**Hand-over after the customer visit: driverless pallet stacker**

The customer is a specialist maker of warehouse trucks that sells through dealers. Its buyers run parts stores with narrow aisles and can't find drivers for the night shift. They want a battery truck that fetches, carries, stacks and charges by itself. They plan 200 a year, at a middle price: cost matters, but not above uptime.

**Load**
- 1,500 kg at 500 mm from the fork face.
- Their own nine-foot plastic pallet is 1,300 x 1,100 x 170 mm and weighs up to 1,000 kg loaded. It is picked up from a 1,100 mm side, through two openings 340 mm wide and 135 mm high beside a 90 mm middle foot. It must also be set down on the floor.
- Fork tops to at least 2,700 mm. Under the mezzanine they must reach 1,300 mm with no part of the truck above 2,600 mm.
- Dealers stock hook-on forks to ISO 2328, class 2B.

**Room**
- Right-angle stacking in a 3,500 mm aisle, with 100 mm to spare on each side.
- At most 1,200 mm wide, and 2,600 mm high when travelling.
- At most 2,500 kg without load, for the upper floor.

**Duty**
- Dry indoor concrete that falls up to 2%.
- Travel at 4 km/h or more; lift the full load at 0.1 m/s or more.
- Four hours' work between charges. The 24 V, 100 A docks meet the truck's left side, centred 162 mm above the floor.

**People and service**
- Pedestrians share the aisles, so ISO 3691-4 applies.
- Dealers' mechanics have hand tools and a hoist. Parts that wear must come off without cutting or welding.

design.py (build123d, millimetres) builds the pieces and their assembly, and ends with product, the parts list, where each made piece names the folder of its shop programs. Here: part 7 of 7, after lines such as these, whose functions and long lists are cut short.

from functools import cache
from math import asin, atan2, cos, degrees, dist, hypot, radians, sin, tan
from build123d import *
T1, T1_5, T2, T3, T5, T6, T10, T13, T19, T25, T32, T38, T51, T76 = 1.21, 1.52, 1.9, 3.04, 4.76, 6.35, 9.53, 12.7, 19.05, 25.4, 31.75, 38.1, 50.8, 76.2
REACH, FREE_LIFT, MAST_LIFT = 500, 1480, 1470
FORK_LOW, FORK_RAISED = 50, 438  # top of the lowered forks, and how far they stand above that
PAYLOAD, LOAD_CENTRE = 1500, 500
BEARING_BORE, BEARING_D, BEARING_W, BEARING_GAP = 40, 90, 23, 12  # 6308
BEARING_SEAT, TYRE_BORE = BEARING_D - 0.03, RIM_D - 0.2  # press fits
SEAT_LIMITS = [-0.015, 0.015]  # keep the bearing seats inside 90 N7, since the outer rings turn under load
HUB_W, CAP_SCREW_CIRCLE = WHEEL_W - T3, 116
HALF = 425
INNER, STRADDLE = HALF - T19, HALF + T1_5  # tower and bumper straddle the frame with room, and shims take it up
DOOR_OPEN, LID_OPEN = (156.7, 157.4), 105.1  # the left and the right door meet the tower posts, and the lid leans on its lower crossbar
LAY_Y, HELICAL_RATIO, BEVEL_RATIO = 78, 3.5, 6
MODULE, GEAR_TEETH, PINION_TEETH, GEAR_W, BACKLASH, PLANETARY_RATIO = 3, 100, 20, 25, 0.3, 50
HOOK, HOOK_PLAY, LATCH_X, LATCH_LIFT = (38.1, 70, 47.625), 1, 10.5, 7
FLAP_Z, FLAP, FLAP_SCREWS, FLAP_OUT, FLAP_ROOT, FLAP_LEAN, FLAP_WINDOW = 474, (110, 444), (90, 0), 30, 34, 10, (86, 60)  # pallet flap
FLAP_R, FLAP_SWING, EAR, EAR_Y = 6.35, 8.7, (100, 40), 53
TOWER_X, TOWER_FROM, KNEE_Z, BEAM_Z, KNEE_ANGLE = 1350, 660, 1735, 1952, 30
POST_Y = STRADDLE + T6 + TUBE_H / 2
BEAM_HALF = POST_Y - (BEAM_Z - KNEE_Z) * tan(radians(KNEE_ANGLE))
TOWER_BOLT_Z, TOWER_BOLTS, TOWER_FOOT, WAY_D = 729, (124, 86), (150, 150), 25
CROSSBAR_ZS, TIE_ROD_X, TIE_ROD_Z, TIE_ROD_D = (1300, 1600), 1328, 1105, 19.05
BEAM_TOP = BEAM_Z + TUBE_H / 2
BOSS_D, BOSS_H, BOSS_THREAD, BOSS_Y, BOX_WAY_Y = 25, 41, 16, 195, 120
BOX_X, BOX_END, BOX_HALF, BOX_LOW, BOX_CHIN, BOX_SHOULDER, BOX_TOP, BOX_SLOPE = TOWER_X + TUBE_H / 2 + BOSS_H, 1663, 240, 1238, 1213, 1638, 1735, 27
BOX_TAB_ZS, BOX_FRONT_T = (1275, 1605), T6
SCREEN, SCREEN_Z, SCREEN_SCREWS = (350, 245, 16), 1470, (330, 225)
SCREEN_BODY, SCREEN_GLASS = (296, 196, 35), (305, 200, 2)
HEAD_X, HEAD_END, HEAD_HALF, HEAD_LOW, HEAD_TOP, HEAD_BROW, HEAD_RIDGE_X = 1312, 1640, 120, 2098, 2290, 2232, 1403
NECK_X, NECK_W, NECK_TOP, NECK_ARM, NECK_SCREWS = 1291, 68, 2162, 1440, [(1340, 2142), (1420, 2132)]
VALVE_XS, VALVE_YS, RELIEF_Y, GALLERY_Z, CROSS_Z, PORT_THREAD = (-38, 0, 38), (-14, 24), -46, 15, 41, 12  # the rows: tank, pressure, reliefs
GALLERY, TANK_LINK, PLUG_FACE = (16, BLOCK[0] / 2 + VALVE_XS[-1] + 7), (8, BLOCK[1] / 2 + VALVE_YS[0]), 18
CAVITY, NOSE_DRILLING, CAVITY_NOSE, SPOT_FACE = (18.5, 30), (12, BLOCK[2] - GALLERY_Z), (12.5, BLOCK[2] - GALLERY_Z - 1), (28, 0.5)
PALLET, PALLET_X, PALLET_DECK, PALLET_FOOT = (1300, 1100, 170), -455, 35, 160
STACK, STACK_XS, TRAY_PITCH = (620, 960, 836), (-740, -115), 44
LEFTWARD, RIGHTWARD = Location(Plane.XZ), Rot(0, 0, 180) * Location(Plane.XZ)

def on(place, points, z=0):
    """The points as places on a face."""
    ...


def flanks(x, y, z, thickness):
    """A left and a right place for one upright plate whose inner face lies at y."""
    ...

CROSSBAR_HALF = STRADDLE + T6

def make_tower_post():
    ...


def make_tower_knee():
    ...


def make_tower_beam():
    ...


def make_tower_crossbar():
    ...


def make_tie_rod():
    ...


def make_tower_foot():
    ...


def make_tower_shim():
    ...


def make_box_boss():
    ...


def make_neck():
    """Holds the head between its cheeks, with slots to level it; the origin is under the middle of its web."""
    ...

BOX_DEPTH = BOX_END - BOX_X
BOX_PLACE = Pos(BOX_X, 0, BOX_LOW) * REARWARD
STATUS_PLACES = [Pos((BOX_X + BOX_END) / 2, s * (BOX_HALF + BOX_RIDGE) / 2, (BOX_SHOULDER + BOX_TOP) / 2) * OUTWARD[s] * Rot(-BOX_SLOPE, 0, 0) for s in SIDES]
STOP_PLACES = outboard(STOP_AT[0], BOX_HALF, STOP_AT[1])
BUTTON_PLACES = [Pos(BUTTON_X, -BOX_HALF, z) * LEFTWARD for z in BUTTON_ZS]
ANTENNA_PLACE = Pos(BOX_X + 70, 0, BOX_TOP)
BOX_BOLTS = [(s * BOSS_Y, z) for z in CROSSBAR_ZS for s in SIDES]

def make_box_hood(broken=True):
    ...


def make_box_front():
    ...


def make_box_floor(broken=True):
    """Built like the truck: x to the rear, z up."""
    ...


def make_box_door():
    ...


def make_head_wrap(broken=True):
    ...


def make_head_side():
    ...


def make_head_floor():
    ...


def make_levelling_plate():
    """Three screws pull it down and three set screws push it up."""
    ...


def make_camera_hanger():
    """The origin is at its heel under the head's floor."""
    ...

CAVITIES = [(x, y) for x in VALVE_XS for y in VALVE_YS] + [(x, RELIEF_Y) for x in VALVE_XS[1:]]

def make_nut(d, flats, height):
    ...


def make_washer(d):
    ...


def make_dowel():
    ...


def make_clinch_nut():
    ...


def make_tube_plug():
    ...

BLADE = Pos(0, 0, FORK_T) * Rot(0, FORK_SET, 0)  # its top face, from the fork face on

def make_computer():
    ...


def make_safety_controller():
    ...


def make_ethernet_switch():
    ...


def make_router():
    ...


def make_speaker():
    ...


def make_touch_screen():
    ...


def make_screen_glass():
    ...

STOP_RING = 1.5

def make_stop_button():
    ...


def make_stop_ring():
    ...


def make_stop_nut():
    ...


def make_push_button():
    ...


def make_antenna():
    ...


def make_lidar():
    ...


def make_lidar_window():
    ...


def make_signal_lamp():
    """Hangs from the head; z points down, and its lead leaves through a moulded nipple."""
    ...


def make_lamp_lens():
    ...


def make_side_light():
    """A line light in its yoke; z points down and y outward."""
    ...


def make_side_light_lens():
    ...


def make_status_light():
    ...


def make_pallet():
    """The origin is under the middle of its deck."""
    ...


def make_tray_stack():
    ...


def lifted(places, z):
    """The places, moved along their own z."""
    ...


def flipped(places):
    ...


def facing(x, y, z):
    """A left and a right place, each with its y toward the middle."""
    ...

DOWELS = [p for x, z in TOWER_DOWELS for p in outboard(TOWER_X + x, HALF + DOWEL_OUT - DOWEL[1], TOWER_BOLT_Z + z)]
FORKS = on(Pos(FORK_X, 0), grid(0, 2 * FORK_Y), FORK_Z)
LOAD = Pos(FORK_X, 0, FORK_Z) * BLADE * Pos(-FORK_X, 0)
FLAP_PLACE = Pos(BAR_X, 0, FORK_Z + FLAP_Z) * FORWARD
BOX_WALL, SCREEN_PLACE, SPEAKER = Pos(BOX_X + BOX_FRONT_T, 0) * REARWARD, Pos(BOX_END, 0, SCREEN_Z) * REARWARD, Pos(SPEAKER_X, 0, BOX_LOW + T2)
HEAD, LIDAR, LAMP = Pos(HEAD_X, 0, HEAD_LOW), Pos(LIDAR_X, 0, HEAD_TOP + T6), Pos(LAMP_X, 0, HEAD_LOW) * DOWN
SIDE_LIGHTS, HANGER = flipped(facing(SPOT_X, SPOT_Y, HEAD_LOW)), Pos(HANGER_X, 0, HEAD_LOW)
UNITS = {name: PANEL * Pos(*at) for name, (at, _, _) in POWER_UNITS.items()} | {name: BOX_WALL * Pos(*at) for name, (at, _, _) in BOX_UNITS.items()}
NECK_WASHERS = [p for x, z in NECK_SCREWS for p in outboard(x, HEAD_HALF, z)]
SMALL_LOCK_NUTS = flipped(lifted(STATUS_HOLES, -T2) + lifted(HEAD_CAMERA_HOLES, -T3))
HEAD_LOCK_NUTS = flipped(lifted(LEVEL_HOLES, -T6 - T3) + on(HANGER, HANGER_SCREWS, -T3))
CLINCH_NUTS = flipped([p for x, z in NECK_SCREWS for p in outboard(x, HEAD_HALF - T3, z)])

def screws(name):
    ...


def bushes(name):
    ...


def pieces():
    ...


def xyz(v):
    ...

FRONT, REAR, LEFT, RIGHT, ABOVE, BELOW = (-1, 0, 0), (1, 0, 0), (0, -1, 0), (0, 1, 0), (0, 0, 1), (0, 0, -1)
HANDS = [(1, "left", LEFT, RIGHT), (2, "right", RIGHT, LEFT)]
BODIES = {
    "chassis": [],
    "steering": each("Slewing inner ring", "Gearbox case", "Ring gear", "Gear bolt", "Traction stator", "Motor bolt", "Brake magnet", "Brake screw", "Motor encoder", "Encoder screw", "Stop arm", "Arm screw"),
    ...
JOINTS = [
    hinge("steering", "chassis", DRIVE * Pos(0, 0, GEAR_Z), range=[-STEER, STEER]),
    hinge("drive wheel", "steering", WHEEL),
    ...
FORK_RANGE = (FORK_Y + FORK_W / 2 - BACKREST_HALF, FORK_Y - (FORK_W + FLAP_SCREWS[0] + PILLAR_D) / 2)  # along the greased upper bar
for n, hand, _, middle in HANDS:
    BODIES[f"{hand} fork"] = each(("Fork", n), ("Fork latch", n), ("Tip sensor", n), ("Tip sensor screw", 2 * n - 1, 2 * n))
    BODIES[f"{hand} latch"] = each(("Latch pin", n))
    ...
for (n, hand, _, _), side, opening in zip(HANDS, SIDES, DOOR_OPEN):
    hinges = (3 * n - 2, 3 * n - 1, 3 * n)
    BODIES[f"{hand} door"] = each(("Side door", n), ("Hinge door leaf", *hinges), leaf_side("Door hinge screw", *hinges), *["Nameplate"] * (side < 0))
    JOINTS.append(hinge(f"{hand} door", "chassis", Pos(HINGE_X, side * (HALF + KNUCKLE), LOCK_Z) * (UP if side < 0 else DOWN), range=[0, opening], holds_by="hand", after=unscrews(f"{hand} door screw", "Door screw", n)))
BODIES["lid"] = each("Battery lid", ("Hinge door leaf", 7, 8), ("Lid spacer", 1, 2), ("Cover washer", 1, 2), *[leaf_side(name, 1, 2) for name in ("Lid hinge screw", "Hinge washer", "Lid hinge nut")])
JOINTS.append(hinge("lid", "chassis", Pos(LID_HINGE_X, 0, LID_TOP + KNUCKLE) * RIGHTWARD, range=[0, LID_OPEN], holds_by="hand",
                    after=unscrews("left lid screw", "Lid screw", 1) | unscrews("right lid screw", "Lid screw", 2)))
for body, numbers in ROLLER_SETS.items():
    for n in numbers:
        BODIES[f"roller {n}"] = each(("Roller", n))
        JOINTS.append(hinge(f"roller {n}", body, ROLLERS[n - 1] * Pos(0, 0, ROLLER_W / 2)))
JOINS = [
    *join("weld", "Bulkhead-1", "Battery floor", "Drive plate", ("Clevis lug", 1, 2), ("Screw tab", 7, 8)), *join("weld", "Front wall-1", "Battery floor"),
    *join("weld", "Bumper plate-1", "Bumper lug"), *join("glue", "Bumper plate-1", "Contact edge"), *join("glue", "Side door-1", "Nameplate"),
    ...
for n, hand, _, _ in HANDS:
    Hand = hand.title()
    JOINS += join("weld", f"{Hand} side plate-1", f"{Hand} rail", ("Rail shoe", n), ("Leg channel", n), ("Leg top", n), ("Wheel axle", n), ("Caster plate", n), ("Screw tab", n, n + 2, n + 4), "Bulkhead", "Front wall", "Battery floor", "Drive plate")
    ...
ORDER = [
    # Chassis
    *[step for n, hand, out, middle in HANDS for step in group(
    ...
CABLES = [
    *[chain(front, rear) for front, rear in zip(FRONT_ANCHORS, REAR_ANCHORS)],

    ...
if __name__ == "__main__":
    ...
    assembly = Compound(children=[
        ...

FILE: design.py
        *[p * make_tower_foot() for p in flanks(TOWER_X, STRADDLE, TOWER_BOLT_Z, T6)],  # Tower foot
        *[p * make_tower_shim() for p in flanks(TOWER_X, HALF, TOWER_BOLT_Z, STRADDLE - HALF)],  # Tower shim
        *[p * make_dowel() for p in DOWELS],  # Tower dowel
        *[p * make_tower_post() for p in facing(TOWER_X, POST_Y, TOWER_FROM)],  # Tower post
        *[p * make_tube_plug() for p in facing(TOWER_X, POST_Y, TOWER_FROM)],  # Tube plug
        *[p * Rot(-KNEE_ANGLE, 0, 0) * make_tower_knee() for p in facing(TOWER_X, POST_Y, KNEE_Z)],  # Tower knee
        Pos(TOWER_X, -BEAM_HALF, BEAM_Z) * Rot(-90, 0, 0) * make_tower_beam(),  # Tower beam-1
        *[Pos(TOWER_X, -CROSSBAR_HALF, z) * Rot(-90, 0, 0) * Rot(0, 0, -90) * make_tower_crossbar() for z in CROSSBAR_ZS],  # Tower crossbar
        Pos(TIE_ROD_X, 0, TIE_ROD_Z) * LEFTWARD * make_tie_rod(),  # Tie rod-1
        *[p * make_box_boss() for p in on(BOX_WALL, BOX_BOLTS, -BOX_FRONT_T - BOSS_H)],  # Box boss
        Pos(NECK_X, 0, BEAM_TOP) * make_neck(),  # Neck-1
        *[p * make_washer(6) for p in NECK_WASHERS],  # Neck washer
        BOX_PLACE * make_box_front(),  # Box front-1
        BOX_PLACE * make_box_hood(),  # Box hood-1
        Pos(BOX_X, 0, BOX_LOW) * make_box_floor(),  # Box floor-1
        BOX_PLACE * Pos(0, 0, BOX_DEPTH - T3) * make_box_door(),  # Box door-1
        UNITS["computer"] * make_computer(),  # Computer-1
        UNITS["safety"] * make_safety_controller(),  # Safety controller-1
        UNITS["switch"] * make_ethernet_switch(),  # Ethernet switch-1
        UNITS["router"] * make_router(),  # Router-1
        SPEAKER * make_speaker(),  # Speaker-1
        SCREEN_PLACE * make_touch_screen(),  # Touch screen-1
        SCREEN_PLACE * Pos(0, 0, SCREEN[2] - SCREEN_GLASS[2]) * make_screen_glass(),  # Screen glass-1
        *[p * make_stop_ring() for p in STOP_PLACES],  # Stop ring
        *[p * make_stop_button() for p in lifted(STOP_PLACES, STOP_RING)],  # Emergency stop button
        *[p * make_stop_nut() for p in flipped(lifted(STOP_PLACES, -T2))],  # Stop button nut
        *[p * make_push_button() for p in BUTTON_PLACES],  # Push button
        ANTENNA_PLACE * make_antenna(),  # Antenna-1
        *[p * make_status_light() for p in STATUS_PLACES],  # Status light
        HEAD * make_head_wrap(),  # Head wrap-1
        *[p * make_head_side() for p in flanks(HEAD_X, HEAD_HALF - T3, HEAD_LOW, T3)],  # Head side
        HEAD * make_head_floor(),  # Head floor-1
        LIDAR * Pos(0, 0, -T6) * make_levelling_plate(),  # Levelling plate-1
        LIDAR * make_lidar(),  # Lidar-1
        LIDAR * make_lidar_window(),  # Lidar window-1
        LAMP * make_signal_lamp(),  # Signal lamp-1
        LAMP * make_lamp_lens(),  # Lamp lens-1
        *[p * make_side_light() for p in SIDE_LIGHTS],  # Side light
        *[p * make_side_light_lens() for p in SIDE_LIGHTS],  # Side light lens
        HANGER * make_camera_hanger(),  # Camera hanger-1
        *[p * make_nut(4, 7, 5) for p in SMALL_LOCK_NUTS],  # Small lock nut
        *[p * make_nut(5, 8, 6.2) for p in HEAD_LOCK_NUTS],  # Head lock nut
        *[p * make_clinch_nut() for p in CLINCH_NUTS],  # Clinch nut

        *bushes("Tower bush"),  # Tower bush
        *bushes("Tube bush"),  # Tube bush
        *bushes("Box bush"),  # Box bush
        *bushes("Scanner bush"),  # Scanner bush
        *bushes("Lead bush"),  # Lead bush
        *bushes("Battery way bush"),  # Battery way bush
        *bushes("Lift way bush"),  # Lift way bush
        *bushes("Lead way bush"),  # Lead way bush
        *bushes("Wall bush"),  # Wall bush
        *bushes("Hose way bush"),  # Hose way bush
        *bushes("Carriage bush"),  # Carriage bush
        *bushes("Ram tie bush"),  # Ram tie bush

        LOAD * Pos(PALLET_X, 0) * make_pallet(),  # Pallet-1
        *[LOAD * Pos(x, 0, PALLET_DECK) * make_tray_stack() for x in STACK_XS],  # Tray stack

        *screws("Hub cap screw"),  # Hub cap screw
        *screws("Caster bolt"),  # Caster bolt
        *screws("Weight bolt"),  # Weight bolt
        *screws("Bumper bolt"),  # Bumper bolt
        *screws("Bumper screw"),  # Bumper screw
        *screws("Guard screw"),  # Guard screw
        *screws("Guard set screw"),  # Guard set screw
        *screws("Scanner screw"),  # Scanner screw
        *screws("Charger screw"),  # Charger screw
        *screws("Battery bolt"),  # Battery bolt
        *screws("Stop block screw"),  # Stop block screw
        *screws("Strip screw"),  # Strip screw
        *screws("Upper strip screw"),  # Upper strip screw
        *screws("Ballast bolt"),  # Ballast bolt
        *screws("Slewing ring bolt"),  # Slewing ring bolt
        *screws("Gear bolt"),  # Gear bolt
        *screws("Wheel bolt"),  # Wheel bolt
        *screws("Motor bolt"),  # Motor bolt
        *screws("Brake screw"),  # Brake screw
        *screws("Encoder screw"),  # Encoder screw
        *screws("Arm screw"),  # Arm screw
        *screws("Pillar bolt"),  # Pillar bolt
        *screws("Planetary screw"),  # Planetary screw
        *screws("Servo screw"),  # Servo screw
        *screws("Pinion screw"),  # Pinion screw
        *screws("Tank screw"),  # Tank screw
        *screws("Pump motor bolt"),  # Pump motor bolt
        *screws("Valve block bolt"),  # Valve block bolt
        *screws("Panel bolt"),  # Panel bolt
        *screws("Power unit screw"),  # Power unit screw
        *screws("Board screw"),  # Board screw
        *screws("Cylinder foot screw"),  # Cylinder foot screw
        *screws("Gland screw"),  # Gland screw
        *screws("Top block screw"),  # Top block screw
        *screws("Rod screw"),  # Rod screw
        *screws("Tee screw"),  # Tee screw
        *screws("Feed tee screw"),  # Feed tee screw
        *screws("Draw wire screw"),  # Draw wire screw
        *screws("Pad screw"),  # Pad screw
        *screws("Ram screw"),  # Ram screw
        *screws("Crosshead set screw"),  # Crosshead set screw
        *screws("Chain guard screw"),  # Chain guard screw
        *screws("Tip sensor screw"),  # Tip sensor screw
        *screws("Backrest bolt"),  # Backrest bolt
        *screws("Flap screw"),  # Flap screw
        *screws("Junction screw"),  # Junction screw
        *screws("Camera screw"),  # Camera screw
        *screws("Mast clip screw"),  # Mast clip screw
        *screws("Door hinge screw"),  # Door hinge screw
        *screws("Door screw"),  # Door screw
        *screws("Lid hinge screw"),  # Lid hinge screw
        *screws("Lid screw"),  # Lid screw
        *screws("Stay bolt"),  # Stay bolt
        *screws("Cover screw"),  # Cover screw
        *screws("Tiller cap screw"),  # Tiller cap screw
        *screws("Tower bolt"),  # Tower bolt
        *screws("Box bolt"),  # Box bolt
        *screws("Box unit screw"),  # Box unit screw
        *screws("Speaker screw"),  # Speaker screw
        *screws("Status light screw"),  # Status light screw
        *screws("Screen screw"),  # Screen screw
        *screws("Box door screw"),  # Box door screw
        *screws("Neck screw"),  # Neck screw
        *screws("Lidar screw"),  # Lidar screw
        *screws("Levelling screw"),  # Levelling screw
        *screws("Levelling set screw"),  # Levelling set screw
        *screws("Lamp screw"),  # Lamp screw
        *screws("Side light screw"),  # Side light screw
        *screws("Hanger screw"),  # Hanger screw
        *screws("Head camera screw"),  # Head camera screw
        *screws("Head floor screw"),  # Head floor screw
    ])

    product = {
        "name": "Driverless reach stacker forklift robot",
        "yearly": 200,
        "pieces": pieces(),

        "bodies": BODIES,
        "joins": JOINS,
        "joints": JOINTS,
        "stops": [
            # The buffers stop the reach before its piston ends its stroke; the ram ends its own where the roller plates touch
            {"joint": "reach", "at": 0, "between": ["Roller-3", "Buffer-3"]},
            {"joint": "reach", "at": REACH, "between": ["Roller-1", "Buffer-1"]},
            {"joint": "mast lift", "at": 0, "between": ["Inner channel-1", "Mast foot-1"]},
            {"joint": "mast lift", "at": MAST_LIFT, "between": ["Mast cylinder rod-1", "Left mast cylinder-1"]},
            {"joint": "fork lift", "at": -FORK_RAISED, "between": ["Roller plate-1", "Mast foot-1"]},
            {"joint": "fork lift", "at": FREE_LIFT - FORK_RAISED, "between": ["Roller plate-1", "Mast cap-1"]},
            *[stop for n, hand, _, _ in HANDS for stop in (
                {"joint": f"{hand} fork", "at": FORK_RANGE[0], "between": [f"Fork-{n}", "Backrest hoop-1"]},
                {"joint": f"{hand} fork", "at": FORK_RANGE[1], "between": [f"Fork-{n}", f"Flap spacer-{3 - n}"]},
                *[{"joint": f"{hand} latch", "at": at, "between": [f"Latch pin-{n}", f"Fork latch-{n}"]} for at in (0, LATCH_LIFT)])],
            {"joint": "left door", "at": DOOR_OPEN[0], "between": ["Nameplate-1", "Tower post-1"]},
            {"joint": "right door", "at": DOOR_OPEN[1], "between": ["Side door-2", "Tower post-2"]},
            {"joint": "lid", "at": LID_OPEN, "between": ["Battery lid-1", "Tower crossbar-1"]},
        ],
        "limbs": [{"name": "pallet flap", "of": "Pallet flap-1", "box": [[-FLAP[0], -FLAP[1], -EAR[0] - T1], [FLAP[0], 0, 2 * T1]],
                   "at": xyz(FLAP_PLACE * Pos(0, -FLAP_ROOT, FLAP_OUT)), "axis": list(LEFT), "range": [0, FLAP_SWING]}],
        "couples": [
            {"follows": "lay shaft", "drive": "drive wheel", "ratio": BEVEL_RATIO, "between": ["Gearbox lay shaft-1", "Gearbox output-1"], "unit": True},
            {"follows": "traction rotor", "drive": "lay shaft", "ratio": -HELICAL_RATIO, "between": ["Gearbox input-1", "Gearbox lay shaft-1"], "unit": True},
            {"follows": "pinion", "drive": "steering", "ratio": -GEAR_TEETH / PINION_TEETH, "between": ["Steering pinion-1", "Ring gear-1"]},
            {"follows": "steering rotor", "drive": "pinion", "ratio": PLANETARY_RATIO, "between": ["Planetary input-1", "Planetary output-1"], "unit": True},
            {"follows": "ram", "drive": "fork lift", "ratio": 0.5, "cable": True},  # the ram drives the carriage, through the chains
        ],
        "rolls": {"along": list(FRONT), "driven_by": "drive wheel", "wheels": [
            ["drive wheel", "Drive tyre-1"], *[[f"{hand} {wheel}", f"{tyre}-{n}"] for n, hand, _, _ in HANDS for wheel, tyre in (("load wheel", "Load tyre"), ("caster wheel", "Caster wheel"))]]},
        "drives": [
            {"joint": "drive wheel", "by": ["Traction stator-1", "Traction rotor-1"], "rated": 200, "peak": 500, "speed": 637, "brake": True},
            {"joint": "steering", "by": ["Steering stator-1", "Steering rotor-1"], "rated": 270, "peak": 500, "speed": 60},
            # The cylinders have no brakes: shut poppet valves hold them
            # The reach's port reliefs hold it to 10 kN either way; both mast cylinders lift together, though one is named
            {"joint": "reach", "by": ["Reach barrel-1", "Reach rod-1"], "rated": 8000, "peak": 10000, "speed": 100, "brake": True},
            {"joint": "mast lift", "by": ["Left mast cylinder-1", "Mast cylinder rod-1"], "rated": 23000, "peak": 23000, "speed": 130, "brake": True},
            {"joint": "fork lift", "by": ["Ram barrel-1", "Ram rod-1"], "rated": 23000, "peak": 23000, "speed": 130, "brake": True},
        ],
        "tools": [{"on": f"Fork-{n}", "at": xyz(fork * BLADE * Pos(-LOAD_CENTRE, 0)), "payload_kg": PAYLOAD / 2} for n, fork in enumerate(FORKS, 1)],
        "tolerances": {"Valve block": {"general": "ISO 2768-mK", "features": [  # the bores in which the cartridges' noses seal
            {"at": [x, y, GALLERY_Z + GALLERY[0] / 2 + 4], "d": CAVITY_NOSE[0], "size": "H8", "ra": 1.6} for x, y in CAVITIES]},
            **{name: {"general": "ISO 2768-mK", "features": [{"at": [0, 0, z], "d": BEARING_SEAT, "size": SEAT_LIMITS} for z in seats]}
               for name, seats in (("Wheel hub", (BEARING_W / 2, HUB_W - BEARING_W)), ("Chain sheave", (0,)))}},
        "cables": CABLES,
        "order": ORDER,
        "show": [
            {"move": {"drive wheel": -360}, "seconds": 1},
            {"move": {"fork lift": FREE_LIFT - FORK_RAISED}, "seconds": 1},
            {"move": {"mast lift": 900}, "seconds": 1},
            {"move": {"reach": REACH}, "seconds": 0.8},
            {"move": {"reach": 0}, "seconds": 0.7},
            {"move": {"mast lift": 0, "fork lift": 0}, "seconds": 1.2},
            {"move": {"steering": 60}, "seconds": 0.6},
        ],
        "spec": {"grams": 2100000, "volts": 24, "watts": 900, "run_hours": 4, "loads": [
            {"on": f"Fork-{n}", "newtons": PAYLOAD / 2 * 9.81, "way": list(BELOW), "at": xyz(fork * BLADE * Pos(-LOAD_CENTRE, 0))} for n, fork in enumerate(FORKS, 1)]
            + [{"in": "Valve block-1", "bar": 120}]},
    }
